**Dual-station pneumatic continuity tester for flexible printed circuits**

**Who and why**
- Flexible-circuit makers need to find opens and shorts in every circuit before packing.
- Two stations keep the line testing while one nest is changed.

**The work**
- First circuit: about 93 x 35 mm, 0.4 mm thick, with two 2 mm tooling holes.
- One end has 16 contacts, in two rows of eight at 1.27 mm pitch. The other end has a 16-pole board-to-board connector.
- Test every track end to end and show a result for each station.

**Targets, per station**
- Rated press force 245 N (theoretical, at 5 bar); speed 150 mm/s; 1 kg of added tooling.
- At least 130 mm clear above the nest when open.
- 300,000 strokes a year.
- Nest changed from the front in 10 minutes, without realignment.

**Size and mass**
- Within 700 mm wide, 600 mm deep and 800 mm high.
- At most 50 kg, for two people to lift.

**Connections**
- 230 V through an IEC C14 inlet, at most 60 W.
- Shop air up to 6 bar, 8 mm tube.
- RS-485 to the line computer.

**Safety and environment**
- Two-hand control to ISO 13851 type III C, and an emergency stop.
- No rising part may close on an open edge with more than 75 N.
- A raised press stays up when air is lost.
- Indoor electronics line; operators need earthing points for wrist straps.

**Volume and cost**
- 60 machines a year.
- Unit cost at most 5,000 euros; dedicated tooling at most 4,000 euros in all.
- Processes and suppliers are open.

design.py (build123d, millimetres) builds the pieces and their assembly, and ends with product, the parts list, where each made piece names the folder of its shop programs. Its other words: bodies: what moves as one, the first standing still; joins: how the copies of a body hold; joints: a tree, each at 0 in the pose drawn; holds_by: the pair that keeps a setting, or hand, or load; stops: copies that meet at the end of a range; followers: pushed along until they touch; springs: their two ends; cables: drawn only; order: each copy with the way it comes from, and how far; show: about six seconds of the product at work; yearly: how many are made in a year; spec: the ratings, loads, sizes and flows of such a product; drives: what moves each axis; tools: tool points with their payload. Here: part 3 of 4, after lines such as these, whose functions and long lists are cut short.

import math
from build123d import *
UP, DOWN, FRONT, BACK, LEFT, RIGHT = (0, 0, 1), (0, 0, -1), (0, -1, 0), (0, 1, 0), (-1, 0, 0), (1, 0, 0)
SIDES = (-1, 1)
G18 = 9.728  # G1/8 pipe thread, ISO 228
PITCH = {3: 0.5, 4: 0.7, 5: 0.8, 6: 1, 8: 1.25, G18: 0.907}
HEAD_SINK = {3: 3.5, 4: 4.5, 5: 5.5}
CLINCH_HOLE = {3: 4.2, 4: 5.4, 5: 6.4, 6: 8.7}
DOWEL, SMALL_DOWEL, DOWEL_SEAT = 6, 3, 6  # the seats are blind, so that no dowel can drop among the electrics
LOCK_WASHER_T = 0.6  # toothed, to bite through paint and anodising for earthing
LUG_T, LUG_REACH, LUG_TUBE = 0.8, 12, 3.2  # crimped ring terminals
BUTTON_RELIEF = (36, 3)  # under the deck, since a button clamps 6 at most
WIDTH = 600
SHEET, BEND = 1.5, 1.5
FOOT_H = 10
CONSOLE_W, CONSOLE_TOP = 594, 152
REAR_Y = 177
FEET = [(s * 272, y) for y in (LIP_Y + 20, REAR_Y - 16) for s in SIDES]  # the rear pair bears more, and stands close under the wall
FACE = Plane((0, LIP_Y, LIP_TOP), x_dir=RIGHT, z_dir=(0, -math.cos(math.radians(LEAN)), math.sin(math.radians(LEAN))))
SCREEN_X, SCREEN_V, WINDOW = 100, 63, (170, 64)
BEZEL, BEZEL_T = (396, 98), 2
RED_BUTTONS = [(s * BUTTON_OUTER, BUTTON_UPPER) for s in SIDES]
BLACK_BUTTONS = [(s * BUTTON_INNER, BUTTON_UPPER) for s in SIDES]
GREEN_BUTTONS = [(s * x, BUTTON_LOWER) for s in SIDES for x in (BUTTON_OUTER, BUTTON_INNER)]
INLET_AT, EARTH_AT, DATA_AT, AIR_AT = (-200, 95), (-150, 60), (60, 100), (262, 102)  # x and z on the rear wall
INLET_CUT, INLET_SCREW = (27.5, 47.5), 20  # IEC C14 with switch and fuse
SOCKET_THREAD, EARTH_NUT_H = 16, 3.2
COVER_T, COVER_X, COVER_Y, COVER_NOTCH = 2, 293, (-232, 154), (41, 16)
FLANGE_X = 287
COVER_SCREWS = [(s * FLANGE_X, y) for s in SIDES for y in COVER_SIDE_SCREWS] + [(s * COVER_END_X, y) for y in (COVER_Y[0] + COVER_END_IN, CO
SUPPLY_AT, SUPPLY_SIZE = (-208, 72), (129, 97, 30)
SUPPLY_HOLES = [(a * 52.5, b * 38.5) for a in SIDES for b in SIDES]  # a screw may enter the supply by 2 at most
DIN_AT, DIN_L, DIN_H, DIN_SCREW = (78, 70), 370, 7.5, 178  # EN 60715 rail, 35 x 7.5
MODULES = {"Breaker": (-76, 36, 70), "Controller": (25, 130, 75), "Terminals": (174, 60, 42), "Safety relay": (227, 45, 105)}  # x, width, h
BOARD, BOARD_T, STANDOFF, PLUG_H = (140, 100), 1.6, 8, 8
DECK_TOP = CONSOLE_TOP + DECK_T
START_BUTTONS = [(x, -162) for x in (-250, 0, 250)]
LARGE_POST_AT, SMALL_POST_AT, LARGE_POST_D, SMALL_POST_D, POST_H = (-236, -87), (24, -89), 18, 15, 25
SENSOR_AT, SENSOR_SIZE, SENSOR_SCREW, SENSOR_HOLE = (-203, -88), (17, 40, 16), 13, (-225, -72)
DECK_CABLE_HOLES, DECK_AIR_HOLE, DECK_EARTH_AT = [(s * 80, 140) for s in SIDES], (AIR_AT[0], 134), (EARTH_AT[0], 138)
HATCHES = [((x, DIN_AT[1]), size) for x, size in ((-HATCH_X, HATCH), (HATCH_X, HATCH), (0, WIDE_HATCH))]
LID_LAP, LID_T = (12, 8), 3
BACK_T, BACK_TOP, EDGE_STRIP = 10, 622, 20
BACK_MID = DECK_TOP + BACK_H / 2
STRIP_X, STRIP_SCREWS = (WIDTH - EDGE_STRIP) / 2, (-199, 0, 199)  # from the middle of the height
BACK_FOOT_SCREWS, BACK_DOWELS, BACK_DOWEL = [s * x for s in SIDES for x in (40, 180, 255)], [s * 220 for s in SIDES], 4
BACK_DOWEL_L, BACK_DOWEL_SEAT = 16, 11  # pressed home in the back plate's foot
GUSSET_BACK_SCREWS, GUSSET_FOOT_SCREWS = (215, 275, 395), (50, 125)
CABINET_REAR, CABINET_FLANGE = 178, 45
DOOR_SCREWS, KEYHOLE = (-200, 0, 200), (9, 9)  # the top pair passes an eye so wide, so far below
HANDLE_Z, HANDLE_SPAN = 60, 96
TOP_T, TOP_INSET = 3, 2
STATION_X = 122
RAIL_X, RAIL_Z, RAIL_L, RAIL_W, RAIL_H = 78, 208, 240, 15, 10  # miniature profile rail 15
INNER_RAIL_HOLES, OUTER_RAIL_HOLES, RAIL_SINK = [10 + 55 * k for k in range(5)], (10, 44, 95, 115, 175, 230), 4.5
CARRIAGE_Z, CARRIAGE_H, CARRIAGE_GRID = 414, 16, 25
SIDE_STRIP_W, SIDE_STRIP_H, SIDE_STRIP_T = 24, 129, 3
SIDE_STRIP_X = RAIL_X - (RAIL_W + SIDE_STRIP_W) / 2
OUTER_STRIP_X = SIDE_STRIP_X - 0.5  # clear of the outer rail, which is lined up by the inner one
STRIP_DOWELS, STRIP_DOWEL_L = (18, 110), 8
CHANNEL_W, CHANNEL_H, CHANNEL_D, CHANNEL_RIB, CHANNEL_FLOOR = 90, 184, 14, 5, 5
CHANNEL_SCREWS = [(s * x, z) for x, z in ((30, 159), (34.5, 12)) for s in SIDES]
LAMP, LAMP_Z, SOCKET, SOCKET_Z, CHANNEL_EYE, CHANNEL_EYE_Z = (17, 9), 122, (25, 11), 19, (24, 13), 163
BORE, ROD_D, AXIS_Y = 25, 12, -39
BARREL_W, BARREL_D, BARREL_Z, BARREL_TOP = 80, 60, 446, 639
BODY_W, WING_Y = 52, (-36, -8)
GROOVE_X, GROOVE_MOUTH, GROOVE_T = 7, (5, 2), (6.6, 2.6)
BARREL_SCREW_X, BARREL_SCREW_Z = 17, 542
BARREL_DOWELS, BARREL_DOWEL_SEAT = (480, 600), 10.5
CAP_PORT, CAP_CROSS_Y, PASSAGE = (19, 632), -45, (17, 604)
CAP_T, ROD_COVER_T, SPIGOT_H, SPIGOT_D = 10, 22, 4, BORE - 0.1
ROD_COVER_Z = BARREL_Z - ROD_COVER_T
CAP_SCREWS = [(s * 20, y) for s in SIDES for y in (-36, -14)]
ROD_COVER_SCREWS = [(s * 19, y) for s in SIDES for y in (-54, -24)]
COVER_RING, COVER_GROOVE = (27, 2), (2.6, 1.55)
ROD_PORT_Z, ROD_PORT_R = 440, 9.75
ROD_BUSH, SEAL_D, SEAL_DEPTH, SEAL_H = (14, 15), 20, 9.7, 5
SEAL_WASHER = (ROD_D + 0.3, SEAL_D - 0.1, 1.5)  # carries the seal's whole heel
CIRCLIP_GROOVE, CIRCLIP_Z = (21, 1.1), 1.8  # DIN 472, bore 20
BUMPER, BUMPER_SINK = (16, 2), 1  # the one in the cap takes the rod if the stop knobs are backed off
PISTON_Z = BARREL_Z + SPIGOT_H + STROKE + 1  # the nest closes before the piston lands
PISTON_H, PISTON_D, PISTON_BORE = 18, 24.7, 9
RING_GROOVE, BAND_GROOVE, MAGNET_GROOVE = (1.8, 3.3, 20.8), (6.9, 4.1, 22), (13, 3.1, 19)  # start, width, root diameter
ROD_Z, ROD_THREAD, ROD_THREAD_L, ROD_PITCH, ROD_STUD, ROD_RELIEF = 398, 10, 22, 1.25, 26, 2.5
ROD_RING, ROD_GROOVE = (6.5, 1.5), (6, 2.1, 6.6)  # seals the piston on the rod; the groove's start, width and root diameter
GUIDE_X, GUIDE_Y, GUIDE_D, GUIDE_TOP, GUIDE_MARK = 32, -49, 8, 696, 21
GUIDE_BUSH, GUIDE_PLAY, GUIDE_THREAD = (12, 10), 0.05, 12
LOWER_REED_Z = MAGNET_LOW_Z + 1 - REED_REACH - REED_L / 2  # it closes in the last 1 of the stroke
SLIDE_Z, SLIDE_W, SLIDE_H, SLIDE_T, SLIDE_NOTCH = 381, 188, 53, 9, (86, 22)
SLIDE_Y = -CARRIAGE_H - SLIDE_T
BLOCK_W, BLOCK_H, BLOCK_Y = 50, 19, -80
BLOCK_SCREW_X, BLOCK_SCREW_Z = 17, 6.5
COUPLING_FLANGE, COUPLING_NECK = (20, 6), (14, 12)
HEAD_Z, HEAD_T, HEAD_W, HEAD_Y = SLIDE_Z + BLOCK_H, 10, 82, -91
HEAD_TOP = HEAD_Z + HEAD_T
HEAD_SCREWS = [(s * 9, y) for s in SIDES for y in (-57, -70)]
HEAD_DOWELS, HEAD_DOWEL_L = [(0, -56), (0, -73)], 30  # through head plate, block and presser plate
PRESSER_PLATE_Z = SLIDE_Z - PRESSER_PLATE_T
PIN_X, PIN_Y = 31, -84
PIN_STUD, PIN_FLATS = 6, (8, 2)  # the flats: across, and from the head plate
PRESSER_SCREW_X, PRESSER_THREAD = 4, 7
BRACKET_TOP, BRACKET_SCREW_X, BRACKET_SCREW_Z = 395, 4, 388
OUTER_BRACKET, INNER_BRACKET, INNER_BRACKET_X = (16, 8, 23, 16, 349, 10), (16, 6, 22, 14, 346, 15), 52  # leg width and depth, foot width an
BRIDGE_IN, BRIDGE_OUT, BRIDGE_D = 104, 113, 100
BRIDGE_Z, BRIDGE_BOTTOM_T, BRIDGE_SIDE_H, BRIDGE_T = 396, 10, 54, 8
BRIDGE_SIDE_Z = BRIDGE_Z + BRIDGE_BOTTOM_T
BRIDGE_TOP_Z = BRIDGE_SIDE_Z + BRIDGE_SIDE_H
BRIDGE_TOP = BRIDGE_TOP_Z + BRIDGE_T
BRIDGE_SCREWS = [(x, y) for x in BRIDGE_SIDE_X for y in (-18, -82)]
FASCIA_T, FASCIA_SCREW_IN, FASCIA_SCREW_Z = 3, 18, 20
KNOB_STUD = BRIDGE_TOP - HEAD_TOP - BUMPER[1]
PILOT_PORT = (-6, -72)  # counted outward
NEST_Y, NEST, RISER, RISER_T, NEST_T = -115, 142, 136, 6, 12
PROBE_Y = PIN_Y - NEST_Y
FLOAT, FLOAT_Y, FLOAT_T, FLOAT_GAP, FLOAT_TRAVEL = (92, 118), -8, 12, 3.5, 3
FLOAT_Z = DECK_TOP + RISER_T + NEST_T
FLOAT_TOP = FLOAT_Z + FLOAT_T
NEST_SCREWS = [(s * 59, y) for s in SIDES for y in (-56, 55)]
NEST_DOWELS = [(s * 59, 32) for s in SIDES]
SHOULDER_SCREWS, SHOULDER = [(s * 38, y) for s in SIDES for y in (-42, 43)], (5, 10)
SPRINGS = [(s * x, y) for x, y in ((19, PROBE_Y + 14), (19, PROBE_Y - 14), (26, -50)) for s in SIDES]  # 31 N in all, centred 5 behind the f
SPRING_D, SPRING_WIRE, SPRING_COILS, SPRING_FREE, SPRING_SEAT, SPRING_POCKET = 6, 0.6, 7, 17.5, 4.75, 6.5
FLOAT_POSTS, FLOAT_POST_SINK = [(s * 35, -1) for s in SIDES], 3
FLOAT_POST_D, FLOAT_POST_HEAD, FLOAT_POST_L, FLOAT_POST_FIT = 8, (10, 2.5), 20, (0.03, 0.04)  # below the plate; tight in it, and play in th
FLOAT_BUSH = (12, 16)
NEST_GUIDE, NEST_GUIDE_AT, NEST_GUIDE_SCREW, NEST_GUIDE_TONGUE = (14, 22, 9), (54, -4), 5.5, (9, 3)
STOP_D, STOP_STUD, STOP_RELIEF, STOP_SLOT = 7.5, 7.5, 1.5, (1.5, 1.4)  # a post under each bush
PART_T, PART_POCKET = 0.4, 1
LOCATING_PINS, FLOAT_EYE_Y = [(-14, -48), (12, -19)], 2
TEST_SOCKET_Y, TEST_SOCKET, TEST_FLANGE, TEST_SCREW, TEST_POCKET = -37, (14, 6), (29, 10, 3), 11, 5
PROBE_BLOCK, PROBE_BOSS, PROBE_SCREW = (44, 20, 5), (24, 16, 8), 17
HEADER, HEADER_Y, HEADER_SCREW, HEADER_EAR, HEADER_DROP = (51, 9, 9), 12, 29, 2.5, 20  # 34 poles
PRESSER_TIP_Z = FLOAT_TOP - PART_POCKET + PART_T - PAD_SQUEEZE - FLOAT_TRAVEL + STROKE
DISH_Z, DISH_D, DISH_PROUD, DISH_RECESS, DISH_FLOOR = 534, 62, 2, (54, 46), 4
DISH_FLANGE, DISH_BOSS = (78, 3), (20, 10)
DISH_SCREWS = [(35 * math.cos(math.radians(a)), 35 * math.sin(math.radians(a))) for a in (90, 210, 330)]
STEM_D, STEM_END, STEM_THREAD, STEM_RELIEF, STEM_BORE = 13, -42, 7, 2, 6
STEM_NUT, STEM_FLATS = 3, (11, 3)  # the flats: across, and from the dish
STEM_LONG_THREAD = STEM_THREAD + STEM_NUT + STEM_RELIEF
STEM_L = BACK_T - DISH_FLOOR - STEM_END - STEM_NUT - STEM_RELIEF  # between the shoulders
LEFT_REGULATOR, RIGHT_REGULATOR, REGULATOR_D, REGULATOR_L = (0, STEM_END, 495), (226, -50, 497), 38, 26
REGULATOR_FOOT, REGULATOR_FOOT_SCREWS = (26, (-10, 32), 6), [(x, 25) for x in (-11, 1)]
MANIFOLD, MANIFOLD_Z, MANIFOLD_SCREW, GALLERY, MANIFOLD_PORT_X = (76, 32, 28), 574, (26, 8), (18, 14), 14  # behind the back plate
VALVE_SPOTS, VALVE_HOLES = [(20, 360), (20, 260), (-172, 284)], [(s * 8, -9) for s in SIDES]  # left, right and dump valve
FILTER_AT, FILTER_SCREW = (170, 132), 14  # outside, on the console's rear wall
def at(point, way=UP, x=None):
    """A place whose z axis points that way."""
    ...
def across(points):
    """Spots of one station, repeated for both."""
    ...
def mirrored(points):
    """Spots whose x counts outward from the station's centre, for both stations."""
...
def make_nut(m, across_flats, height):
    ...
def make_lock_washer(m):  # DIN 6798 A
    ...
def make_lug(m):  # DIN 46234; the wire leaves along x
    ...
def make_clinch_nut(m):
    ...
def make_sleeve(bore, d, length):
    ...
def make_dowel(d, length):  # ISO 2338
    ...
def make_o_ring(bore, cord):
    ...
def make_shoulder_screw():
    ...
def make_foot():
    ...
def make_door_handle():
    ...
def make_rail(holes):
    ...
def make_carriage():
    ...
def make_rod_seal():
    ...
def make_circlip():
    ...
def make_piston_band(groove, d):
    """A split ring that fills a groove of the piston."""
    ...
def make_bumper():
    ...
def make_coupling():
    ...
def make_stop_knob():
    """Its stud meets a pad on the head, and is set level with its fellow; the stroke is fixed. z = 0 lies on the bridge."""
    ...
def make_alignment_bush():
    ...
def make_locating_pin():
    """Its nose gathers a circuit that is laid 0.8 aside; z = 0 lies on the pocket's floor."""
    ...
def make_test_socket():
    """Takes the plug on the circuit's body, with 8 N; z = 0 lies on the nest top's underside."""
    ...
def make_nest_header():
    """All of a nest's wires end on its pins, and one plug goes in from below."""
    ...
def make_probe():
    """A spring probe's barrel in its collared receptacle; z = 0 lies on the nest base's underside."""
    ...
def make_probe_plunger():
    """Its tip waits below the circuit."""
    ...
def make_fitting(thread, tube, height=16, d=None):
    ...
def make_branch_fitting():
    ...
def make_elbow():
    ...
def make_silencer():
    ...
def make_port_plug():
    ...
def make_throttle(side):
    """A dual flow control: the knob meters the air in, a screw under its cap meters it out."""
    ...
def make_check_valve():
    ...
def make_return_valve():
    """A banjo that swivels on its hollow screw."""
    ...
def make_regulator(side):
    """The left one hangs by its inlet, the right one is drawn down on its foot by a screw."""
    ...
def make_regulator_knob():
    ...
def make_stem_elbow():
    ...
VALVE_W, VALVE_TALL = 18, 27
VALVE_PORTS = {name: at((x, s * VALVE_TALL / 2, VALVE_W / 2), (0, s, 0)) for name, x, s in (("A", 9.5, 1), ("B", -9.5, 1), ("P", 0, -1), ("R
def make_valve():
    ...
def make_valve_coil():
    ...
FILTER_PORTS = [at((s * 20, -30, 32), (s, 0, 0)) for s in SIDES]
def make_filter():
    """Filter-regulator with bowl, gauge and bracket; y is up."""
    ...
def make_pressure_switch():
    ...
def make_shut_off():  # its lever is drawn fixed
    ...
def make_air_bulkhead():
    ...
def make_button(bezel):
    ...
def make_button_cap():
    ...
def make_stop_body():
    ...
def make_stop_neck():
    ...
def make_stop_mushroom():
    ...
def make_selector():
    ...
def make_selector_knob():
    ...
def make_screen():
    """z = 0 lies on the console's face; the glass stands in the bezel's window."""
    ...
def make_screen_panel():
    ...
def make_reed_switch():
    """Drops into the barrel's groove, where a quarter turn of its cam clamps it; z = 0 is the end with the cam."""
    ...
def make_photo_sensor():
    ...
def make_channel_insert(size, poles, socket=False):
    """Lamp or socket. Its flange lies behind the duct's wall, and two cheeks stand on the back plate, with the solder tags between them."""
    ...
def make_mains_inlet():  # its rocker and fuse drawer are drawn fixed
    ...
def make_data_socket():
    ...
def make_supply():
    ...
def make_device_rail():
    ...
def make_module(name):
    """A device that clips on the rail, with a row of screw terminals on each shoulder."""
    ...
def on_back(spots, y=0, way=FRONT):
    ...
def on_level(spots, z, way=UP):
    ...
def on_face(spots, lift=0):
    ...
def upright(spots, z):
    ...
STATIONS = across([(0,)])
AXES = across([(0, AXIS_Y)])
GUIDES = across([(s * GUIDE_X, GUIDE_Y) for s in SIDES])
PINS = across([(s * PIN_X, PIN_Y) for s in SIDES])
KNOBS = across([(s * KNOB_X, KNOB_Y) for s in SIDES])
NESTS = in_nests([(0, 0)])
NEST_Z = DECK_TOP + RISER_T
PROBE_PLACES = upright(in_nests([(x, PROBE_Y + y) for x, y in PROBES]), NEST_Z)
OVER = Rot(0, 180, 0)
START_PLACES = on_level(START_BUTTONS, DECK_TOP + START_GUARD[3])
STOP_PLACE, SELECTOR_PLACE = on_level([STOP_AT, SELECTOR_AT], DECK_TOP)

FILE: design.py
CONSOLE_PLACES = on_face(GREEN_BUTTONS + RED_BUTTONS + BLACK_BUTTONS)
SCREEN_PLACES = on_face([(s * SCREEN_X, SCREEN_V) for s in SIDES])
INLET_PLACE, DATA_PLACE, AIR_PLACE = [at((x, REAR_Y, z), BACK, LEFT) for x, z in (INLET_AT, DATA_AT, AIR_AT)]
EARTH_PLACE = at((EARTH_AT[0], REAR_Y, EARTH_AT[1]), FRONT)
EARTH_LUGS = [EARTH_PLACE * Pos(0, 0, SHEET + LOCK_WASHER_T + EARTH_NUT_H + k * LUG_T) * Rot(0, 0, angle) for k, angle in enumerate((180, 0, 90))]  # inlet, supply, deck
EARTH_WASHERS = [EARTH_PLACE * Pos(0, 0, SHEET), EARTH_LUGS[-1] * Pos(0, 0, LUG_T)]
DECK_LUG = at((*DECK_EARTH_AT, CONSOLE_TOP - LOCK_WASHER_T), DOWN, LEFT)
SUPPLY_PLACE = Pos(*SUPPLY_AT, FOOT_H)
MODULE_PLACES = {name: Pos(x, DIN_AT[1], FOOT_H + DIN_H) for name, (x, width, height) in MODULES.items()}
BOARD_Z = FOOT_H - COVER_T + STANDOFF
BOARD_PLACES = upright(across([(0, PIN_Y)]), BOARD_Z)
VALVE_PLACES = [at((x, BACK_T, z), BACK, LEFT) for x, z in VALVE_SPOTS]
FILTER_PLACE = at((FILTER_AT[0], REAR_Y, FILTER_AT[1]), BACK, LEFT)
SHUT_OFF_PLACE = FILTER_PLACE * FILTER_PORTS[1] * Rot(0, 0, 90)
MANIFOLD_PORTS = [at((s * MANIFOLD[0] / 2, BACK_T + GALLERY[0], MANIFOLD_Z + GALLERY[1]), (s, 0, 0)) for s in SIDES] + on_back([(s * MANIFOLD_PORT_X, MANIFOLD_Z + GALLERY[1]) for s in SIDES], BACK_T + MANIFOLD[1], BACK)
SUPPLY_FITTINGS = [FILTER_PLACE * FILTER_PORTS[0], *[v * VALVE_PORTS["P"] for v in VALVE_PLACES], VALVE_PLACES[2] * VALVE_PORTS["A"], *MANIFOLD_PORTS[:3]]
RETURN_PLACES = [v * VALVE_PORTS["B"] for v in VALVE_PLACES[:2]]
LINE_FITTINGS = [VALVE_PLACES[1] * VALVE_PORTS["A"], at((0, BACK_T + DISH_BOSS[1], DISH_Z), BACK)]
BRANCH_PLACE = VALVE_PLACES[0] * VALVE_PORTS["A"]
SMALL_FITTINGS = on_back(across([PASSAGE]), 0, BACK) + on_level(mirrored([PILOT_PORT]), BRIDGE_TOP_Z, DOWN)
PILOT_PLACES = on_level(mirrored([PILOT_PORT]), BRIDGE_TOP)
ELBOW_PLACES = [p * Rot(0, 0, angle) for p, angle in zip(on_back(across([PASSAGE]), -BARREL_D), (-95, -45))] + [PILOT_PLACES[1]]
THROTTLE_PLACES = on_back(across([CAP_PORT]), -BARREL_D)
CHECK_PLACES = [at((x, y, ROD_PORT_Z), RIGHT) for x, y in across([(BARREL_W / 2, AXIS_Y)])]
REGULATOR_PLACES = [at(p, FRONT) for p in (LEFT_REGULATOR, RIGHT_REGULATOR)]
STEM_ELBOW_PLACE = at((0, STEM_END, DISH_Z), FRONT)
REED_PLACES = [p for x, in STATIONS for p in (Pos(x + GROOVE_X, -BARREL_D, BARREL_TOP - 0.5), Pos(x - GROOVE_X, -BARREL_D, LOWER_REED_Z) * OVER)]
FASCIAS = mirrored([((BRIDGE_OUT - BRIDGE_IN) / 2, BRIDGE_SIDE_Z + BRIDGE_SIDE_H / 2)])
BRIDGE_SIDE_PLACES = [Pos(x, 0, BRIDGE_SIDE_Z + BRIDGE_SIDE_H / 2) * turn for middle, z in FASCIAS for x, turn in ((middle - FASCIA_W / 2, Rot()), (middle + FASCIA_W / 2, OVER))]
REGULATOR_SEAT = (RIGHT_REGULATOR[0], RIGHT_REGULATOR[1] - REGULATOR_L / 2)
DOOR_PLACE = at((0, CABINET_REAR, BACK_MID), BACK, LEFT)
HEADER_PLACES = upright(in_nests([(0, HEADER_Y)]), NEST_Z - HEADER_DROP)
WASHER_Z = ROD_COVER_Z + CIRCLIP_Z + CIRCLIP_GROOVE[1]

if __name__ == "__main__":
    clinch = {m: make_clinch_nut(m) for m in CLINCH_HOLE}
    cap = {size: make_cap_screw(*size) for size in ((3, 10), (3, 12), (3, 16), (3, 25), (3, 30), (4, 8), (4, 12), (4, 16), (4, 20), (4, 25), (4, 35), (5, 16), (5, 20), (5, 60), (5, 65))}
    button = {size: make_button_screw(*size) for size in ((3, 4), (3, 8), (3, 10), (3, 16), (4, 6), (4, 8), (4, 10), (4, 16), (5, 16))}
    flat = {size: make_flat_screw(*size) for size in ((3, 10), (3, 12), (3, 16), (4, 16), (5, 16))}
    foot, screen, screen_panel, button_cap = make_foot(), make_screen(), make_screen_panel(), make_button_cap()
    lock_washer, post_washer, earth_lug, earth_nut = make_lock_washer(4), make_lock_washer(5), make_lug(4), make_nut(4, 7, EARTH_NUT_H)
    plain_button, red_button, start_guard, panel_nut, socket_nut = make_button(27), make_button(30), make_start_guard(), make_nut(22, 25, 3.5), make_nut(SOCKET_THREAD, 19, 3)
    standoff, board, dowel, long_dowel, frame_dowel, locating_pin = make_sleeve(3, CLINCH_HOLE[3], STANDOFF), make_measuring_board(), make_dowel(DOWEL, 16), make_dowel(DOWEL, 20), make_dowel(BACK_DOWEL, BACK_DOWEL_L), make_locating_pin()
    service_lid, gusset, edge_strip, cabinet_side, inner_strip, outer_strip = make_service_lid(), make_gusset(), make_edge_strip(), make_cabinet_side(), make_inner_strip(), make_outer_strip()
    inner_rail, outer_rail, carriage, end_block, stop_post, channel = make_rail(INNER_RAIL_HOLES), make_rail(OUTER_RAIL_HOLES), make_carriage(), make_end_block(), make_stop_post(), make_centre_channel()
    lamp, service_socket = make_channel_insert(LAMP, 2), make_channel_insert(SOCKET, 4, socket=True)
    strip_dowel, head_dowel, seal_washer, pad, return_valve = make_dowel(SMALL_DOWEL, STRIP_DOWEL_L), make_dowel(SMALL_DOWEL, HEAD_DOWEL_L), make_seal_washer(), make_presser_pad(), make_return_valve()
    float_post, float_bush, test_socket, header, spacer = make_float_post(), make_sleeve(FLOAT_POST_D, *FLOAT_BUSH), make_test_socket(), make_nest_header(), make_sleeve(3.2, 6, HEADER_DROP)
    barrel, cylinder_cap, rod_cover, piston, piston_rod, guide_rod = make_barrel(), make_cylinder_cap(), make_rod_cover(), make_piston(), make_piston_rod(), make_guide_rod()
    cover_ring, piston_ring, rod_ring, rod_seal, circlip, bumper = make_o_ring(*COVER_RING), make_o_ring(20, 2.5), make_o_ring(*ROD_RING), make_rod_seal(), make_circlip(), make_bumper()

    magnet, wear_band, rod_bush, guide_bush = make_piston_band(MAGNET_GROOVE, 24), make_piston_band(BAND_GROOVE, BORE - 0.06), make_sleeve(ROD_D + 0.04, *ROD_BUSH), make_sleeve(GUIDE_D, *GUIDE_BUSH)
    reed, plug_screw, coupling, stop_knob = make_reed_switch(), make_set_screw(4, 4), make_coupling(), make_stop_knob()
    piston_nut, rod_nut, pin_nut, knob_nut, inlet_nut = make_nut(8, 13, 6.8), make_nut(ROD_THREAD, 16, 5), make_nut(5, 8, 4.7), make_nut(6, 10, 3), make_nut(3, 5.5, 2.4)
    slide_plate, head_block, head_plate, presser_plate, presser, guide_pin = make_slide_plate(), make_head_block(), make_head_plate(), make_presser_plate(), make_presser(), make_guide_pin()
    outer_bracket, inner_bracket, bridge_bottom, bridge_side, fascia = make_outer_bracket(), make_inner_bracket(), make_bridge_bottom(), make_bridge_side(), make_bridge_fascia()
    riser, nest_base, nest_top, nest_guide, probe_block = make_nest_riser(), make_nest_base(), make_nest_top(), make_nest_guide(), make_probe_block()
    spring, shoulder_screw, alignment_bush, probe, plunger = make_float_spring(), make_shoulder_screw(), make_alignment_bush(), make_probe(), make_probe_plunger()
    valve, coil, silencer, elbow, check_valve, regulator_knob = make_valve(), make_valve_coil(), make_silencer(), make_elbow(), make_check_valve(), make_regulator_knob()
    supply_fitting, line_fitting, small_fitting = make_fitting(G18, 6), make_fitting(G18, 4), make_fitting(5, 4, 14)
    inlet_screws = [INLET_PLACE * Pos(s * INLET_SCREW, 0, 0) for s in SIDES]
    din_screws = [(DIN_AT[0] + s * DIN_SCREW, DIN_AT[1]) for s in SIDES]
    strip_screws = [(s * STRIP_X, BACK_MID + z) for s in SIDES for z in STRIP_SCREWS]
    door_screws = [(s * FLANGE_X, BACK_MID + z) for s in SIDES for z in DOOR_SCREWS]

    assembly = Compound(children=[
        Location() * make_console_front(),  # Console front-1
        Pos(-CONSOLE_W / 2, 0, 0) * make_left_console_side(),  # Left console side-1
        Pos(CONSOLE_W / 2, 0, 0) * make_right_console_side(),  # Right console side-1
        Pos(0, REAR_Y, 0) * make_console_rear(),  # Console rear-1
        *[p * clinch[6] for p in on_level(FEET, FOOT_H + SHEET)],  # Foot nut
        *[p * foot for p in on_level(FEET, FOOT_H)],  # Foot
        *[p * clinch[4] for p in on_level(COVER_SCREWS, FOOT_H + SHEET)],  # Cover nut
        *[p * clinch[4] for p in on_level(DECK_SCREWS + CABINET_DECK_SCREWS, CONSOLE_TOP - SHEET, DOWN)],  # Deck nut
        *[p * clinch[3] for p in on_level(DECK_SMALL_SCREWS, CONSOLE_TOP - SHEET, DOWN)],  # Small deck nut
        *[p * screen for p in SCREEN_PLACES],  # Screen
        *[p * screen_panel for p in SCREEN_PLACES],  # Screen panel
        FACE.location * Pos(0, SCREEN_V, 0) * make_screen_bezel(),  # Screen bezel-1
        *[p * button[4, 10] for p in on_face([(x, SCREEN_V + v) for x, v in BEZEL_SCREWS], BEZEL_T)],  # Bezel screw
        *[p * plain_button for p in START_PLACES + CONSOLE_PLACES[:4]],  # Green button
        *[p * button_cap for p in START_PLACES + CONSOLE_PLACES[:4]],  # Green button cap
        *[p * red_button for p in CONSOLE_PLACES[4:6]],  # Red button
        *[p * button_cap for p in CONSOLE_PLACES[4:6]],  # Red button cap
        *[p * plain_button for p in CONSOLE_PLACES[6:]],  # Black button
        *[p * button_cap for p in CONSOLE_PLACES[6:]],  # Black button cap
        *[p * Pos(0, 0, -SHEET - 3.5) * panel_nut for p in CONSOLE_PLACES],  # Button nut
        *[p * panel_nut for p in on_level(DECK_CONTROLS, CONSOLE_TOP + BUTTON_RELIEF[1] - 3.5)],  # Button nut
        *[p * start_guard for p in on_level(START_BUTTONS, DECK_TOP)],  # Start guard
        STOP_PLACE * make_stop_body(),  # Stop button-1
        STOP_PLACE * make_stop_neck(),  # Stop button neck-1
        STOP_PLACE * make_stop_mushroom(),  # Stop button mushroom-1
        SELECTOR_PLACE * make_selector(),  # Mode selector-1
        SELECTOR_PLACE * make_selector_knob(),  # Mode selector knob-1
        INLET_PLACE * make_mains_inlet(),  # Mains inlet-1
        *[p * Pos(0, 0, 3) * flat[3, 10] for p in inlet_screws],  # Inlet screw
        *[p * Pos(0, 0, -SHEET - 2.4) * inlet_nut for p in inlet_screws],  # Inlet nut
        EARTH_PLACE * make_clinch_stud(4, 12),  # Earth stud-1
        *[p * lock_washer for p in EARTH_WASHERS],  # Earthing washer
        *[p * Pos(0, 0, LOCK_WASHER_T) * earth_nut for p in EARTH_WASHERS],  # Earth nut
        *[p * earth_lug for p in EARTH_LUGS],  # Earth lug
        DATA_PLACE * make_data_socket(),  # Data socket-1
        AIR_PLACE * make_air_bulkhead(),  # Air bulkhead-1
        *[p * Pos(0, 0, -SHEET - 3) * socket_nut for p in (DATA_PLACE, AIR_PLACE)],  # Socket nut
        Pos(0, 0, FOOT_H - COVER_T) * make_bottom_cover(),  # Bottom cover-1
        *[p * button[4, 8] for p in on_level(COVER_SCREWS, FOOT_H - COVER_T, DOWN)],  # Cover screw
        SUPPLY_PLACE * make_supply(),  # Power supply-1
        *[SUPPLY_PLACE * p * button[3, 4] for p in on_level(SUPPLY_HOLES, -COVER_T, DOWN)],  # Supply screw
        Pos(*DIN_AT, FOOT_H) * make_device_rail(),  # Device rail-1
        *[p * clinch[4] for p in on_level(din_screws, FOOT_H - COVER_T, DOWN)],  # Device rail nut
        *[p * button[4, 6] for p in on_level(din_screws, FOOT_H + 1)],  # Device rail screw
        MODULE_PLACES["Breaker"] * make_module("Breaker"),  # Breaker-1
        MODULE_PLACES["Terminals"] * make_module("Terminals"),  # Terminals-1
        MODULE_PLACES["Controller"] * make_module("Controller"),  # Controller-1
        MODULE_PLACES["Safety relay"] * make_module("Safety relay"),  # Safety relay-1
        *[p * standoff for p in on_level(STANDOFFS, FOOT_H - COVER_T)],  # Board standoff
        *[p * board for p in BOARD_PLACES],  # Measuring board
        *[p * button[3, 8] for p in on_level(STANDOFFS, BOARD_Z + BOARD_T)],  # Board screw
        Pos(0, 0, CONSOLE_TOP) * make_deck(),  # Deck-1
        *[p * flat[4, 16] for p in on_level(DECK_SCREWS, DECK_TOP)],  # Deck screw
        *[p * flat[3, 12] for p in on_level(DECK_SMALL_SCREWS, DECK_TOP)],  # Small deck screw
        *[Pos(*place, DECK_TOP) * service_lid for place, size in HATCHES[:2]],  # Service lid
        Pos(*HATCHES[2][0], DECK_TOP) * make_wide_lid(),  # Wide lid-1
        *[p * button[4, 10] for p in on_level(LID_SCREWS, DECK_TOP + LID_T)],  # Service lid screw
        Pos(*LARGE_POST_AT, DECK_TOP) * make_large_strap_post(),  # Large strap post-1
        Pos(*SMALL_POST_AT, DECK_TOP) * make_small_strap_post(),  # Small strap post-1
        *[p * post_washer for p in on_level([LARGE_POST_AT, SMALL_POST_AT], CONSOLE_TOP, DOWN)],  # Strap post washer
        DECK_LUG * Pos(0, 0, -LOCK_WASHER_T) * lock_washer,  # Deck earth washer-1
        DECK_LUG * earth_lug,  # Deck earth lug-1
        DECK_LUG * Pos(0, 0, LUG_T) * cap[4, 8],  # Deck earth screw-1
        *[p * cap[5, 16] for p in on_level([LARGE_POST_AT, SMALL_POST_AT], CONSOLE_TOP - LOCK_WASHER_T, DOWN)],  # Strap post screw
        Pos(*SENSOR_AT, DECK_TOP) * make_photo_sensor(),  # Photo sensor-1
        *[p * cap[3, 16] for p in on_level(SENSOR_SCREWS, CONSOLE_TOP, DOWN)],  # Sensor screw
        Pos(0, 0, DECK_TOP) * make_back_plate(),  # Back plate-1
        *[p * frame_dowel for p in upright(FRAME_DOWELS, DECK_TOP + BACK_DOWEL_SEAT - BACK_DOWEL_L)],  # Frame dowel
        *[Pos(x, BACK_T, DECK_TOP) * gusset for x, in STATIONS],  # Gusset
        *[p * cap[5, 20] for p in on_level(FRAME_SCREWS, CONSOLE_TOP, DOWN)],  # Frame screw
        *[p * cap[5, 16] for p in on_back(across([(0, z) for z in GUSSET_BACK_SCREWS]), HEAD_SINK[5])],  # Gusset screw
        Pos(-WIDTH / 2, 0, BACK_MID) * cabinet_side,  # Cabinet side-1
        Pos(WIDTH / 2, 0, BACK_MID) * OVER * cabinet_side,  # Cabinet side-2
        *[p * clinch[5] for p in on_back(strip_screws, BACK_T + SHEET, BACK)],  # Strip nut
        *[p * clinch[4] for p in on_back(door_screws, CABINET_REAR - SHEET)],  # Door nut
        *[p * clinch[4] for p in on_level(CABINET_DECK_SCREWS, BACK_TOP - SHEET, DOWN)],  # Top cover nut
        *[p * button[4, 16] for p in on_level(CABINET_DECK_SCREWS, DECK_TOP + SHEET)],  # Cabinet foot screw
        *[p * lock_washer for p in on_back(CABINET_BACK_SCREWS, BACK_T + SHEET, BACK)],  # Cabinet washer
        *[p * button[4, 8] for p in on_back(CABINET_BACK_SCREWS, BACK_T + SHEET + LOCK_WASHER_T, BACK)],  # Cabinet screw
        *[Pos(s * STRIP_X, 0, BACK_MID) * edge_strip for s in SIDES],  # Edge strip
        *[p * button[5, 16] for p in on_back(strip_screws)],  # Edge strip screw
        Pos(0, 0, BACK_TOP) * make_top_cover(),  # Top cover-1
        *[p * button[4, 8] for p in on_level(CABINET_DECK_SCREWS, BACK_TOP + TOP_T)],  # Top cover screw
        DOOR_PLACE * make_rear_door(),  # Rear door-1
        DOOR_PLACE * Pos(0, HANDLE_Z, SHEET) * make_door_handle(),  # Door handle-1
        *[p * button[4, 8] for p in on_back([(s * HANDLE_SPAN / 2, BACK_MID + HANDLE_Z) for s in SIDES], CABINET_REAR)],  # Handle screw
        *[p * button[4, 8] for p in on_back(door_screws, CABINET_REAR + SHEET, BACK)],  # Door screw
        *[p * inner_rail for p in upright(RAILS[0::2], RAIL_Z)],  # Inner rail
        *[p * outer_rail for p in upright(RAILS[1::2], RAIL_Z)],  # Outer rail
        *[p * carriage for p in upright(RAILS[0::2], CARRIAGE_Z)],  # Inner carriage
        *[p * carriage for p in upright(RAILS[1::2], CARRIAGE_Z)],  # Outer carriage
        *[p * cap[3, 12] for p in on_back(INNER_RAIL_SCREWS, RAIL_SINK - RAIL_H)],  # Inner rail screw
        *[p * cap[3, 12] for p in on_back(OUTER_RAIL_SCREWS, RAIL_SINK - RAIL_H)],  # Outer rail screw
        *[p * end_block for p in upright(RAILS, RAIL_Z)],  # End block
        *[p * cap[3, 16] for p in on_back(END_SCREWS, BACK_T, BACK)],  # End block screw
        Pos(SIDE_STRIP_X - STATION_X, -SIDE_STRIP_T, RAIL_Z) * Rot(0, 0, 180) * inner_strip,  # Inner strip-1
        Pos(STATION_X - SIDE_STRIP_X, 0, RAIL_Z) * inner_strip,  # Inner strip-2
        *[p * strip_dowel for p in on_back(STRIP_PINS, STRIP_DOWEL_L - SIDE_STRIP_T)],  # Strip dowel
        *[p * outer_strip for p in upright(mirrored([(OUTER_STRIP_X,)]), RAIL_Z)],  # Outer strip
        *[p * cap[3, 10] for p in on_back(STRIP_REAR_SCREWS, BACK_T - SIDE_STRIP_T, BACK)],  # Strip rear screw
        *[p * cap[4, 12] for p in on_back(STRIP_FRONT_SCREWS, -SIDE_STRIP_T)],  # Strip front screw
        *[p * channel for p in upright(STATIONS, DECK_TOP)],  # Centre channel
        *[p * cap[4, 12] for p in on_back(across([(x, DECK_TOP + z) for x, z in CHANNEL_SCREWS]), -CHANNEL_FLOOR)],  # Channel screw
        *[p * lamp for p in on_back(across([(0, DECK_TOP + LAMP_Z)]))],  # Nest lamp
        *[p * service_socket for p in on_back(across([(0, DECK_TOP + SOCKET_Z)]))],  # Service socket
        *[p * barrel for p in upright(STATIONS, BARREL_Z)],  # Barrel
        *[p * dowel for p in on_back(across([(0, z) for z in BARREL_DOWELS]), DOWEL_SEAT)],  # Barrel dowel
        *[p * cap[5, 65] for p in on_back(across([(s * BARREL_SCREW_X, BARREL_SCREW_Z) for s in SIDES]), HEAD_SINK[5] - BARREL_D)],  # Barrel screw
        *[at((x + BODY_W / 2, CAP_CROSS_Y, CAP_PORT[1]), RIGHT) * plug_screw for x, in STATIONS],  # Cross hole plug
        *[p * cylinder_cap for p in upright(STATIONS, BARREL_TOP)],  # Cylinder cap
        *[p * cap[4, 16] for p in on_level(across(CAP_SCREWS), BARREL_TOP + CAP_T - HEAD_SINK[4])],  # Cap screw
        *[p * bumper for p in upright(AXES, BARREL_TOP + BUMPER_SINK - BUMPER[1])],  # Bumper
        *[p * rod_cover for p in upright(STATIONS, ROD_COVER_Z)],  # Rod cover
        *[p * cap[4, 25] for p in on_level(across(ROD_COVER_SCREWS), ROD_COVER_Z + HEAD_SINK[4], DOWN)],  # Rod cover screw
        *[Pos(x, y, z) * cover_ring for x, y in AXES for z in (BARREL_Z - COVER_GROOVE[1] / 2, BARREL_TOP + COVER_GROOVE[1] / 2)],  # Cover O-ring
        *[p * rod_bush for p in upright(AXES, BARREL_Z + SPIGOT_H - ROD_BUSH[1])],  # Rod bush
        *[p * rod_seal for p in upright(AXES, WASHER_Z + SEAL_WASHER[2])],  # Rod seal
        *[p * seal_washer for p in upright(AXES, WASHER_Z)],  # Seal washer
        *[p * circlip for p in upright(AXES, ROD_COVER_Z + CIRCLIP_Z + 0.1)],  # Seal circlip
        *[Pos(x, y, z) * guide_bush for x, y in GUIDES for z in (ROD_COVER_Z, BARREL_Z - GUIDE_BUSH[1])],  # Guide bush
        *[p * reed for p in REED_PLACES],  # Reed switch
        *[p * piston for p in upright(AXES, PISTON_Z)],  # Piston
        *[p * magnet for p in upright(AXES, PISTON_Z + MAGNET_GROOVE[0] + 0.05)],  # Piston magnet
        *[p * wear_band for p in upright(AXES, PISTON_Z + BAND_GROOVE[0] + 0.05)],  # Wear band
        *[p * piston_ring for p in upright(AXES, PISTON_Z + RING_GROOVE[0] + RING_GROOVE[1] / 2)],  # Piston seal
        *[p * piston_rod for p in upright(AXES, ROD_Z)],  # Piston rod
        *[p * rod_ring for p in upright(AXES, PISTON_Z + ROD_GROOVE[0] + ROD_GROOVE[1] / 2)],  # Piston inner seal
        *[p * piston_nut for p in upright(AXES, PISTON_Z + PISTON_H)],  # Piston nut
        *[p * rod_nut for p in upright(AXES, HEAD_Z + COUPLING_NECK[1])],  # Rod locknut
        *[p * coupling for p in upright(AXES, HEAD_Z)],  # Floating coupling
        *[p * guide_rod for p in upright(GUIDES, HEAD_TOP)],  # Guide rod
        *[p * cap[4, 20] for p in on_level(GUIDES, HEAD_Z, DOWN)],  # Guide rod screw
        *[Pos(x, -CARRIAGE_H, SLIDE_Z) * slide_plate for x, in STATIONS],  # Slide plate
        *[p * cap[3, 12] for p in on_back(across(CARRIAGE_HOLES), SLIDE_Y)],  # Carriage screw
        *[p * head_block for p in upright(STATIONS, SLIDE_Z)],  # Head block
        *[p * cap[5, 60] for p in on_back(across([(s * BLOCK_SCREW_X, SLIDE_Z + BLOCK_SCREW_Z) for s in SIDES]), BLOCK_Y + 4)],  # Head block screw
        *[p * head_plate for p in upright(STATIONS, HEAD_Z)],  # Head plate
        *[p * head_dowel for p in upright(across(HEAD_DOWELS), SLIDE_Z + (BLOCK_H - HEAD_DOWEL_L) / 2)],  # Head dowel
        *[p * bumper for p in upright(KNOBS, HEAD_TOP)],  # Stop pad
        *[p * presser_plate for p in upright(STATIONS, PRESSER_PLATE_Z)],  # Presser plate
        *[p * cap[4, 35] for p in on_level(across(HEAD_SCREWS), PRESSER_PLATE_Z, DOWN)],  # Head screw
        *[p * presser for p in upright(across([(0, PIN_Y)]), PRESSER_PLATE_Z)],  # Presser
        *[p * pad for p in upright(across([(0, PIN_Y)]), PRESSER_TIP_Z)],  # Presser pad
        *[p * flat[3, 12] for p in upright(across([(s * PRESSER_SCREW_X, PIN_Y) for s in SIDES]), SLIDE_Z)],  # Presser screw
        *[p * guide_pin for p in upright(PINS, HEAD_Z)],  # Guide pin
        *[p * pin_nut for p in upright(PINS, HEAD_TOP)],  # Guide pin nut
        *[p * outer_bracket for p in upright(mirrored([(RAIL_X, SLIDE_Y)]), OUTER_BRACKET[4])],  # Outer bracket
        *[p * inner_bracket for p in upright(mirrored([(-INNER_BRACKET_X, SLIDE_Y)]), INNER_BRACKET[4])],  # Inner bracket
        *[p * cap[3, 16] for p in on_back(mirrored([(RAIL_X + s * BRACKET_SCREW_X, BRACKET_SCREW_Z) for s in SIDES]), SLIDE_Y - OUTER_BRACKET[1])],  # Outer bracket screw
        *[p * cap[3, 12] for p in on_back(mirrored([(s * BRACKET_SCREW_X - INNER_BRACKET_X, BRACKET_SCREW_Z) for s in SIDES]), SLIDE_Y - INNER_BRACKET[1])],  # Inner bracket screw
        *[p * bridge_side for p in BRIDGE_SIDE_PLACES],  # Bridge side
        *[p * cap[4, 20] for p in on_back(BRIDGE_BACK_SCREWS, BACK_T, BACK)],  # Bridge side screw
        Pos(-STATION_X, 0, BRIDGE_TOP_Z) * make_left_bridge_top(),  # Left bridge top-1
        Pos(STATION_X, 0, BRIDGE_TOP_Z) * make_right_bridge_top(),  # Right bridge top-1
        *[p * flat[3, 16] for p in on_level(mirrored(BRIDGE_SCREWS), BRIDGE_TOP)],  # Bridge top screw
        Pos(-STATION_X, 0, BRIDGE_SIDE_Z) * OVER * bridge_bottom,  # Bridge bottom-1
        Pos(STATION_X, 0, BRIDGE_Z) * bridge_bottom,  # Bridge bottom-2
        *[p * button[3, 16] for p in on_level(mirrored(BRIDGE_SCREWS), BRIDGE_Z, DOWN)],  # Bridge bottom screw
        *[p * fascia for p in on_back(FASCIAS, FASCIA_T - BRIDGE_D)],  # Bridge fascia
        *[p * button[3, 10] for p in on_back([(x + a, z + b) for x, z in FASCIAS for a, b in FASCIA_SCREWS], -BRIDGE_D)],  # Fascia screw
        *[p * stop_knob for p in upright(KNOBS, BRIDGE_TOP)],  # Stop knob
        *[p * knob_nut for p in on_level(KNOBS, BRIDGE_TOP_Z, DOWN)],  # Stop knob locknut
        *[p * riser for p in upright(NESTS, DECK_TOP)],  # Nest riser
        *[p * nest_base for p in upright(NESTS, NEST_Z)],  # Nest base
        *[p * long_dowel for p in upright(in_nests(NEST_DOWELS), DECK_TOP - DOWEL_SEAT)],  # Nest dowel
        *[p * cap[5, 20] for p in upright(in_nests(NEST_SCREWS), FLOAT_Z - HEAD_SINK[5])],  # Nest screw
        *[Pos(x + s * NEST_GUIDE_AT[0], y + NEST_GUIDE_AT[1], FLOAT_Z) * Rot(0, 0, 90 - 90 * s) * nest_guide for x, y in NESTS for s in SIDES],  # Nest guide
        *[p * cap[3, 12] for p in upright(in_nests(NEST_GUIDE_SCREWS), FLOAT_Z + NEST_GUIDE[2] - HEAD_SINK[3])],  # Nest guide screw
        *[p * probe_block for p in upright(in_nests([(0, PROBE_Y)]), NEST_Z)],  # Probe block
        *[p * cap[3, 12] for p in on_level(in_nests([(s * PROBE_SCREW, PROBE_Y) for s in SIDES]), NEST_Z - PROBE_BLOCK[2], DOWN)],  # Probe block screw
        *[p * probe for p in PROBE_PLACES],  # Probe
        *[p * plunger for p in PROBE_PLACES],  # Probe plunger
        *[p * stop_post for p in upright(PINS, FLOAT_Z - FLOAT_GAP)],  # Stop post
        *[p * spring for p in upright(in_nests(SPRINGS), FLOAT_Z - FLOAT_GAP - SPRING_SEAT)],  # Float spring
        *[p * nest_top for p in upright(NESTS, FLOAT_Z)],  # Nest top
        *[p * shoulder_screw for p in upright(in_nests(SHOULDER_SCREWS), FLOAT_Z - FLOAT_GAP)],  # Shoulder screw
        *[p * alignment_bush for p in upright(PINS, FLOAT_TOP)],  # Alignment bush
        *[p * locating_pin for p in upright(in_nests(LOCATING_PINS), FLOAT_TOP - PART_POCKET)],  # Locating pin
        *[p * float_post for p in upright(in_nests(FLOAT_POSTS), FLOAT_Z)],  # Float post
        *[p * float_bush for p in upright(in_nests(FLOAT_POSTS), FLOAT_Z - FLOAT_GAP - FLOAT_BUSH[1])],  # Float bush
        *[p * test_socket for p in upright(in_nests([(0, TEST_SOCKET_Y)]), FLOAT_Z)],  # Test socket
        *[p * button[3, 8] for p in on_level(in_nests(TEST_SCREWS), FLOAT_Z + TEST_POCKET - TEST_FLANGE[2], DOWN)],  # Test socket screw
        *[p * header for p in HEADER_PLACES],  # Nest header
        *[p * spacer for p in upright(in_nests(HEADER_SCREWS), NEST_Z - HEADER_DROP)],  # Header spacer
        *[p * cap[3, 30] for p in on_level(in_nests(HEADER_SCREWS), NEST_Z - HEADER_DROP - HEADER_EAR, DOWN)],  # Header screw
        at((0, BACK_T, DISH_Z), FRONT) * make_port_dish(),  # Port dish-1
        *[p * cap[3, 10] for p in on_back([(x, DISH_Z + z) for x, z in DISH_SCREWS], BACK_T + DISH_FLANGE[1], BACK)],  # Dish screw
        at((0, BACK_T - DISH_FLOOR, DISH_Z), FRONT) * make_regulator_stem(),  # Regulator stem-1

        STEM_ELBOW_PLACE * make_stem_elbow(),  # Stem elbow-1
        STEM_ELBOW_PLACE * Pos(0, 0, -STEM_NUT) * make_nut(G18, 13, STEM_NUT),  # Stem locknut-1
        REGULATOR_PLACES[0] * make_regulator(-1),  # Left regulator-1
        REGULATOR_PLACES[1] * make_regulator(1),  # Right regulator-1
        *[p * Pos(0, 0, REGULATOR_L) * regulator_knob for p in REGULATOR_PLACES],  # Regulator knob
        Pos(*REGULATOR_SEAT, BRIDGE_TOP) * make_regulator_foot(),  # Regulator foot-1
        *[p * cap[3, 10] for p in upright(FOOT_SCREWS, BRIDGE_TOP + REGULATOR_FOOT[2] - HEAD_SINK[3])],  # Regulator foot screw
        at((*REGULATOR_SEAT, BRIDGE_TOP), DOWN) * flat[5, 16],  # Regulator screw-1
        THROTTLE_PLACES[0] * make_throttle(-1),  # Left throttle-1
        THROTTLE_PLACES[1] * make_throttle(1),  # Right throttle-1
        *[p * check_valve for p in CHECK_PLACES],  # Pilot check valve
        *[p * elbow for p in ELBOW_PLACES],  # Elbow fitting
        PILOT_PLACES[0] * make_fitting(5, 4, 13, 15),  # Pilot fitting-1
        *[p * small_fitting for p in SMALL_FITTINGS],  # Small fitting
        Pos(0, BACK_T, MANIFOLD_Z) * make_air_manifold(),  # Air manifold-1
        *[p * cap[4, 16] for p in on_back([(s * MANIFOLD_SCREW[0], MANIFOLD_Z + MANIFOLD_SCREW[1]) for s in SIDES], HEAD_SINK[4])],  # Manifold screw
        MANIFOLD_PORTS[3] * make_pressure_switch(),  # Pressure switch-1
        *[p * valve for p in VALVE_PLACES],  # Solenoid valve
        *[p * coil for p in VALVE_PLACES],  # Valve coil
        *[p * cap[3, 25] for p in on_back(VALVE_SCREWS, BACK_T + VALVE_W, BACK)],  # Valve screw
        *[p * VALVE_PORTS[port] * silencer for p in VALVE_PLACES for port in "RS"],  # Silencer
        VALVE_PLACES[2] * VALVE_PORTS["B"] * make_port_plug(),  # Port plug-1
        BRANCH_PLACE * make_branch_fitting(),  # Branch fitting-1
        *[p * line_fitting for p in LINE_FITTINGS],  # Line fitting
        *[p * return_valve for p in RETURN_PLACES],  # Return valve
        *[p * supply_fitting for p in SUPPLY_FITTINGS],  # Supply fitting
        FILTER_PLACE * make_filter(),  # Filter regulator-1
        *[FILTER_PLACE * Pos(s * FILTER_SCREW, 0, 2) * button[4, 8] for s in SIDES],  # Filter screw
        *[p * clinch[4] for p in on_back(FILTER_SCREWS, REAR_Y - SHEET)],  # Filter nut
        SHUT_OFF_PLACE * make_shut_off(),  # Shut-off valve-1
    ])


# ---------------------------------------------------------------- the product

def made(name, material, finish, **more):
    return {name: {"folder": name.lower().replace(" ", "_"), "material": material, "finish": finish, **more}}


def standard(size, finish, *names):
    return {name: {"bought": size, "finish": finish} for name in names}


def unit(name, what, material, finish, grams, *threads, **more):
    return {name: {"bought": what, "material": material, "finish": finish, "grams": grams, **({"threads": list(threads)} if threads else {}), **more}}


def thread(male, d, place, z0, z1, pitch=None):
    """A thread along a place's z."""
    return {"male": male, "d": d, "pitch": pitch or PITCH[d], "from": spot(place, 0, 0, z0), "to": spot(place, 0, 0, z1)}


def spot(place, x=0, y=0, z=0):
    return [round(v, 3) for v in (place * Pos(x, y, z)).position]


def every(name, count, first=1):
    return [f"{name}-{k}" for k in range(first, first + count)]


def own(name, station, count=1):
    """A station's share of the copies of a piece."""
    return every(name, count, station * count + 1)


def put(copies, way=None, travel=40, **more):
    copies = [copies] if isinstance(copies, str) else copies
    return {"put": copies, **({"from": list(way), "travel": travel} if way else {}), **more}


def group(name, steps, way=None, travel=40):
    return [{"group": name, "steps": steps}, put("@" + name, way, travel)]


def screwed_in(copies, places, travel=12):
    """A step for each copy, along the axis of its place."""
    return [put(copy, heading(place), travel) for copy, place in zip(copies, places)]


def heading(place):
    return [round(v, 4) for v in Plane(place).z_dir]


HERE = Location()
ALU, STEEL, STAINLESS = "aluminium 6061-T6", "steel DC01", "stainless steel 303"
CLEAR_ANODISED, BLACK_ANODISED, PALE = "aluminium", "black anodised", "#d6d8cf paint"
BRIGHT, BLACK = "stainless steel", "blackened steel"
M5_END, G18_END, BARREL_22 = thread(True, 5, HERE, 0, -3.8), thread(True, G18, HERE, 0, -6), thread(True, 22, HERE, -1, -17, 1)
RAIL_SET = "profile rail and carriage miniature 15, long, 240 long, drilled to order, 6.37 kN"
CARRIAGE_THREADS = [thread(False, 3, at((x - RAIL_X, -CARRIAGE_H, z - CARRIAGE_Z), FRONT), 0, -4) for x, z in CARRIAGE_HOLES[4:]]
LOCK_WASHER = "toothed lock washer DIN 6798 A, M4"
SPRING_PROBE = "spring test probe in its receptacle, for a 0.75 hole, 2.65 mm stroke, 0.75 N"
PUSH_BUTTON = "panel push button 22 mm, momentary, 1 NO + 1 NC, lit 24 V, 5 A"
STOP_BUTTON = "emergency stop button 22 mm, small head, twist release, 2 NC, 5 A"
SELECTOR = "rotary selector switch 22 mm, 2 positions, 24 V 5 A"
SCREEN = "touch screen 7 inch, bar format, RS-485, 24 V 6 W"
REGULATOR = "inline air regulator with reverse flow, 0.5 to 7 bar"
VALVE = "pneumatic solenoid valve 5/2, G1/8, 24 V DC 3 W"

PIECES = {
    **made("Console front", STEEL, PALE), **made("Left console side", STEEL, PALE), **made("Right console side", STEEL, PALE), **made("Console rear", STEEL, PALE),
    **made("Bottom cover", "galvanised steel DX51D", "zinc steel"), **made("Cabinet side", STEEL, PALE), **made("Rear door", STEEL, PALE),
    **made("Screen bezel", "aluminium 5052-H32", "#d2d8d4 paint"), **made("Top cover", "aluminium 5052-H32", CLEAR_ANODISED),
    **{k: v for name in ("Deck", "Back plate", "Edge strip", "Gusset", "End block", "Inner strip", "Outer strip", "Cylinder cap", "Rod cover", "Piston", "Slide plate", "Head plate", "Presser plate",
                         "Outer bracket", "Inner bracket", "Left bridge top", "Right bridge top", "Bridge bottom", "Air manifold") for k, v in made(name, ALU, CLEAR_ANODISED).items()},
    **{k: v for name in ("Centre channel", "Head block", "Bridge side", "Nest riser", "Nest guide", "Regulator foot") for k, v in made(name, ALU, BLACK_ANODISED).items()},
    **made("Barrel", "aluminium 6063-T6", CLEAR_ANODISED),
    **made("Piston rod", "hardened shaft steel", "chrome"), **made("Guide rod", "hardened shaft steel", "chrome"),
    **made("Guide pin", "stainless steel 420", BRIGHT, threads=[thread(True, 5, HERE, HEAD_T - 0.5, HEAD_T + PIN_STUD)]), **made("Presser", STAINLESS, BRIGHT),
    **made("Presser pad", "rubber NBR", "black rubber"), **made("Float post", STAINLESS, BLACK), **made("Seal washer", "brass C360", "brass"),
    **made("Stop post", "stainless steel 420", BRIGHT, threads=[thread(True, 4, HERE, -STOP_RELIEF, -STOP_STUD)]),
    **made("Large strap post", STAINLESS, BRIGHT), **made("Small strap post", STAINLESS, BRIGHT), **made("Start guard", ALU, BLACK_ANODISED),
    **made("Regulator stem", STAINLESS, BRIGHT, threads=[thread(True, G18, HERE, -STEM_RELIEF, -STEM_THREAD), thread(True, G18, Pos(0, 0, STEM_L), STEM_RELIEF, STEM_LONG_THREAD)]),
    **made("Bridge fascia", "acrylic", "#0c0f0d plastic"), **made("Nest top", "phenolic laminate", "#151b1e plastic"), **made("Probe block", "phenolic laminate", "brown plastic"),
    **made("Service lid", "acrylic", "clear"), **made("Wide lid", "acrylic", "clear"), **made("Float spring", "spring steel", "steel"), **made("Measuring board", "FR4", "green plastic"),
    **made("Nest base", ALU, BLACK_ANODISED, threads=[thread(False, 4, Pos(x, y, 0), NEST_T - FLOAT_GAP, 0) for x, y in BUSHES]),
    **made("Port dish", ALU, CLEAR_ANODISED, threads=[thread(False, G18, HERE, DISH_FLOOR, -DISH_BOSS[1])]),

    **standard("CLINCH M3", "zinc steel", "Small deck nut"), **standard("CLINCH M5", "zinc steel", "Strip nut"), **standard("CLINCH M6", "zinc steel", "Foot nut"),
    **standard("CLINCH M4", "zinc steel", "Cover nut", "Deck nut", "Device rail nut", "Door nut", "Top cover nut", "Filter nut"),
    **standard("STANDOFF M3x8", "zinc steel", "Board standoff"), **standard("STUD M4x12", "zinc steel", "Earth stud"), **standard("ISO10642 M5x16", BRIGHT, "Regulator screw"),
    **standard("ISO4762 M3x30", BLACK, "Header screw"), **standard("ISO4762 M4x8", BRIGHT, "Deck earth screw"), **standard("ISO7380 M3x8", BRIGHT, "Test socket screw", "Board screw"),
    **standard("ISO4762 M3x10", BLACK, "Strip rear screw", "Dish screw", "Regulator foot screw"), **standard("ISO4762 M3x12", BRIGHT, "Outer rail screw"),
    **standard("ISO4762 M3x12", BLACK, "Inner rail screw", "Carriage screw", "Inner bracket screw", "Nest guide screw", "Probe block screw"),
    **standard("ISO4762 M3x16", BLACK, "Outer bracket screw", "End block screw", "Sensor screw"), **standard("ISO4762 M3x25", BLACK, "Valve screw"),
    **standard("ISO4762 M4x12", BLACK, "Strip front screw"), **standard("ISO4762 M4x12", BRIGHT, "Channel screw"), **standard("ISO4762 M4x16", BLACK, "Cap screw", "Manifold screw"),
    **standard("ISO4762 M4x20", BLACK, "Guide rod screw", "Bridge side screw"), **standard("ISO4762 M4x25", BLACK, "Rod cover screw"), **standard("ISO4762 M4x35", BLACK, "Head screw"),
    **standard("ISO4762 M5x16", BLACK, "Strap post screw", "Gusset screw"), **standard("ISO4762 M5x20", BLACK, "Frame screw", "Nest screw"),
    **standard("ISO4762 M5x60", BLACK, "Head block screw"), **standard("ISO4762 M5x65", BLACK, "Barrel screw"),
    **standard("ISO7380 M3x4", BRIGHT, "Supply screw"), **standard("ISO7380 M3x10", BLACK, "Fascia screw"), **standard("ISO7380 M3x16", BRIGHT, "Bridge bottom screw"),
    **standard("ISO7380 M4x6", BRIGHT, "Device rail screw"), **standard("ISO7380 M4x8", BRIGHT, "Cover screw", "Cabinet screw", "Top cover screw", "Door screw", "Filter screw", "Handle screw"),
    **standard("ISO7380 M4x10", BRIGHT, "Bezel screw", "Service lid screw"), **standard("ISO7380 M4x16", BRIGHT, "Cabinet foot screw"), **standard("ISO7380 M5x16", BRIGHT, "Edge strip screw"),
    **standard("ISO10642 M3x10", BRIGHT, "Inlet screw"), **standard("ISO10642 M3x12", BLACK, "Small deck screw", "Presser screw"), **standard("ISO10642 M3x16", BLACK, "Bridge top screw"),
    **standard("ISO10642 M4x16", BRIGHT, "Deck screw"), **standard("ISO4026 M4x4", BLACK, "Cross hole plug"),
    **standard("ISO4032 M3", BRIGHT, "Inlet nut"), **standard("ISO4032 M4", "brass", "Earth nut"), **standard("ISO4032 M5", BRIGHT, "Guide pin nut"),
    **standard("ISO4035 M6", BRIGHT, "Stop knob locknut"), **standard("ISO4032 M8", "zinc steel", "Piston nut"), **standard("ISO4035 M10x1.25", "zinc steel", "Rod locknut"),
    **standard("ISO2338 3x8", "steel", "Strip dowel"), **standard("ISO2338 3x30", "steel", "Head dowel"),
    **standard("ISO2338 4x16", "steel", "Frame dowel"), **standard("ISO2338 6x16", "steel", "Barrel dowel"), **standard("ISO2338 6x20", "steel", "Nest dowel"),
    **standard("ORING 27x2", "black rubber", "Cover O-ring"), **standard("ORING 20x2.5", "black rubber", "Piston seal"), **standard("ORING 6.5x1.5", "black rubber", "Piston inner seal"),

    **{k: v for name in ("Earthing washer", "Deck earth washer", "Cabinet washer") for k, v in unit(name, LOCK_WASHER, "spring steel", "zinc steel", 0.2).items()},
    **unit("Strap post washer", "toothed lock washer DIN 6798 A, M5", "spring steel", "zinc steel", 0.3),
    **unit("Earth lug", "crimp ring terminal 1.5 mm2, M4", "copper, tinned", "tin", 0.6), **unit("Deck earth lug", "crimp ring terminal 1.5 mm2, M4", "copper, tinned", "tin", 0.6),
    **unit("Door handle", "bow handle, 96 between its M4 holes", "PA6", "black plastic", 16, *[thread(False, 4, Pos(s * HANDLE_SPAN / 2, 0, 0), 0, 10) for s in SIDES]),
    **unit("Foot", "rubber foot with stud 30 x 10, M6 x 12, 30 kg", "rubber", "black rubber", 16, thread(True, 6, HERE, 0, 12)),
    **unit("Inner rail", RAIL_SET, "bearing steel", "ground steel", 254), **unit("Inner carriage", RAIL_SET, "bearing steel", "ground steel", 92, *CARRIAGE_THREADS),
    **unit("Outer rail", RAIL_SET + ", black chrome", "bearing steel", BLACK, 254), **unit("Outer carriage", RAIL_SET + ", black chrome", "bearing steel", "ground steel", 92, *CARRIAGE_THREADS),
    **unit("Guide bush", "sintered bronze bush 8 x 12 x 10", "sintered bronze", "bronze", 4.2), **unit("Float bush", "sintered bronze bush 8 x 12 x 16", "sintered bronze", "bronze", 6.7),
    **unit("Rod bush", "wrapped composite bush 12 x 14 x 15", "steel with bronze and PTFE lining", "tin-plated steel", 4.6),
    **unit("Rod seal", "rod seal 12 x 20 x 5, polyurethane u-cup", "polyurethane rubber", "green rubber", 1),
    **unit("Seal circlip", "bore circlip DIN 472 20 x 1, groove 21 x 1.1", "spring steel", BLACK, 0.9, flexible=True),
    **unit("Wear band", "split wear band 25 x 22 x 4", "PTFE", "cream plastic", 0.9, flexible=True),
    **unit("Piston magnet", "split rubber-bonded NdFeB magnet ring 24 x 19 x 3, 0.6 T, magnetised axially", "magnet rubber", "black rubber", 2.5),
    **{k: v for name in ("Bumper", "Stop pad") for k, v in unit(name, "polyurethane bumper disc 16 x 2, self-adhesive", "polyurethane rubber", "amber rubber", 0.5).items()},
    **unit("Floating coupling", "flanged floating rod-end coupling M10 x 1.25", "steel", "nickel", 20, thread(False, ROD_THREAD, HERE, COUPLING_NECK[1], -3, ROD_PITCH)),
    **unit("Stop knob", "adjusting knob 25 with stud M6 x 56", "steel and PA6", "black plastic", 19, thread(True, 6, HERE, 0, -KNOB_STUD)),
    **unit("Shoulder screw", "shoulder screw 5 x 10, M4, 12.9", "alloy steel 12.9", BLACK, 4, thread(True, 4, HERE, -2, -8)),
    **unit("Alignment bush", "headed drill bush 4.5 x 8 x 8, hardened and ground, knurled for plastics", "tool steel", BLACK, 3),
    **unit("Locating pin", "bullet-nosed locating pin 2 x 10, with a grooved shank", "stainless steel", BRIGHT, 0.25),
    **unit("Test socket", "board-to-board test socket, 16 poles, with flange and flat lead", "PEEK", "dark grey plastic", 3),
    **unit("Nest header", "keyed box header, 34 poles at 2.54, with mounting ears", "PBT", "black plastic", 6),
    **unit("Header spacer", "aluminium spacer 6 x 3.2 x 20", "aluminium", "aluminium", 1.1),
    **unit("Probe", SPRING_PROBE, "gilded bronze", "gold", 0.05), **unit("Probe plunger", SPRING_PROBE, "gilded steel", "gold", 0.01),
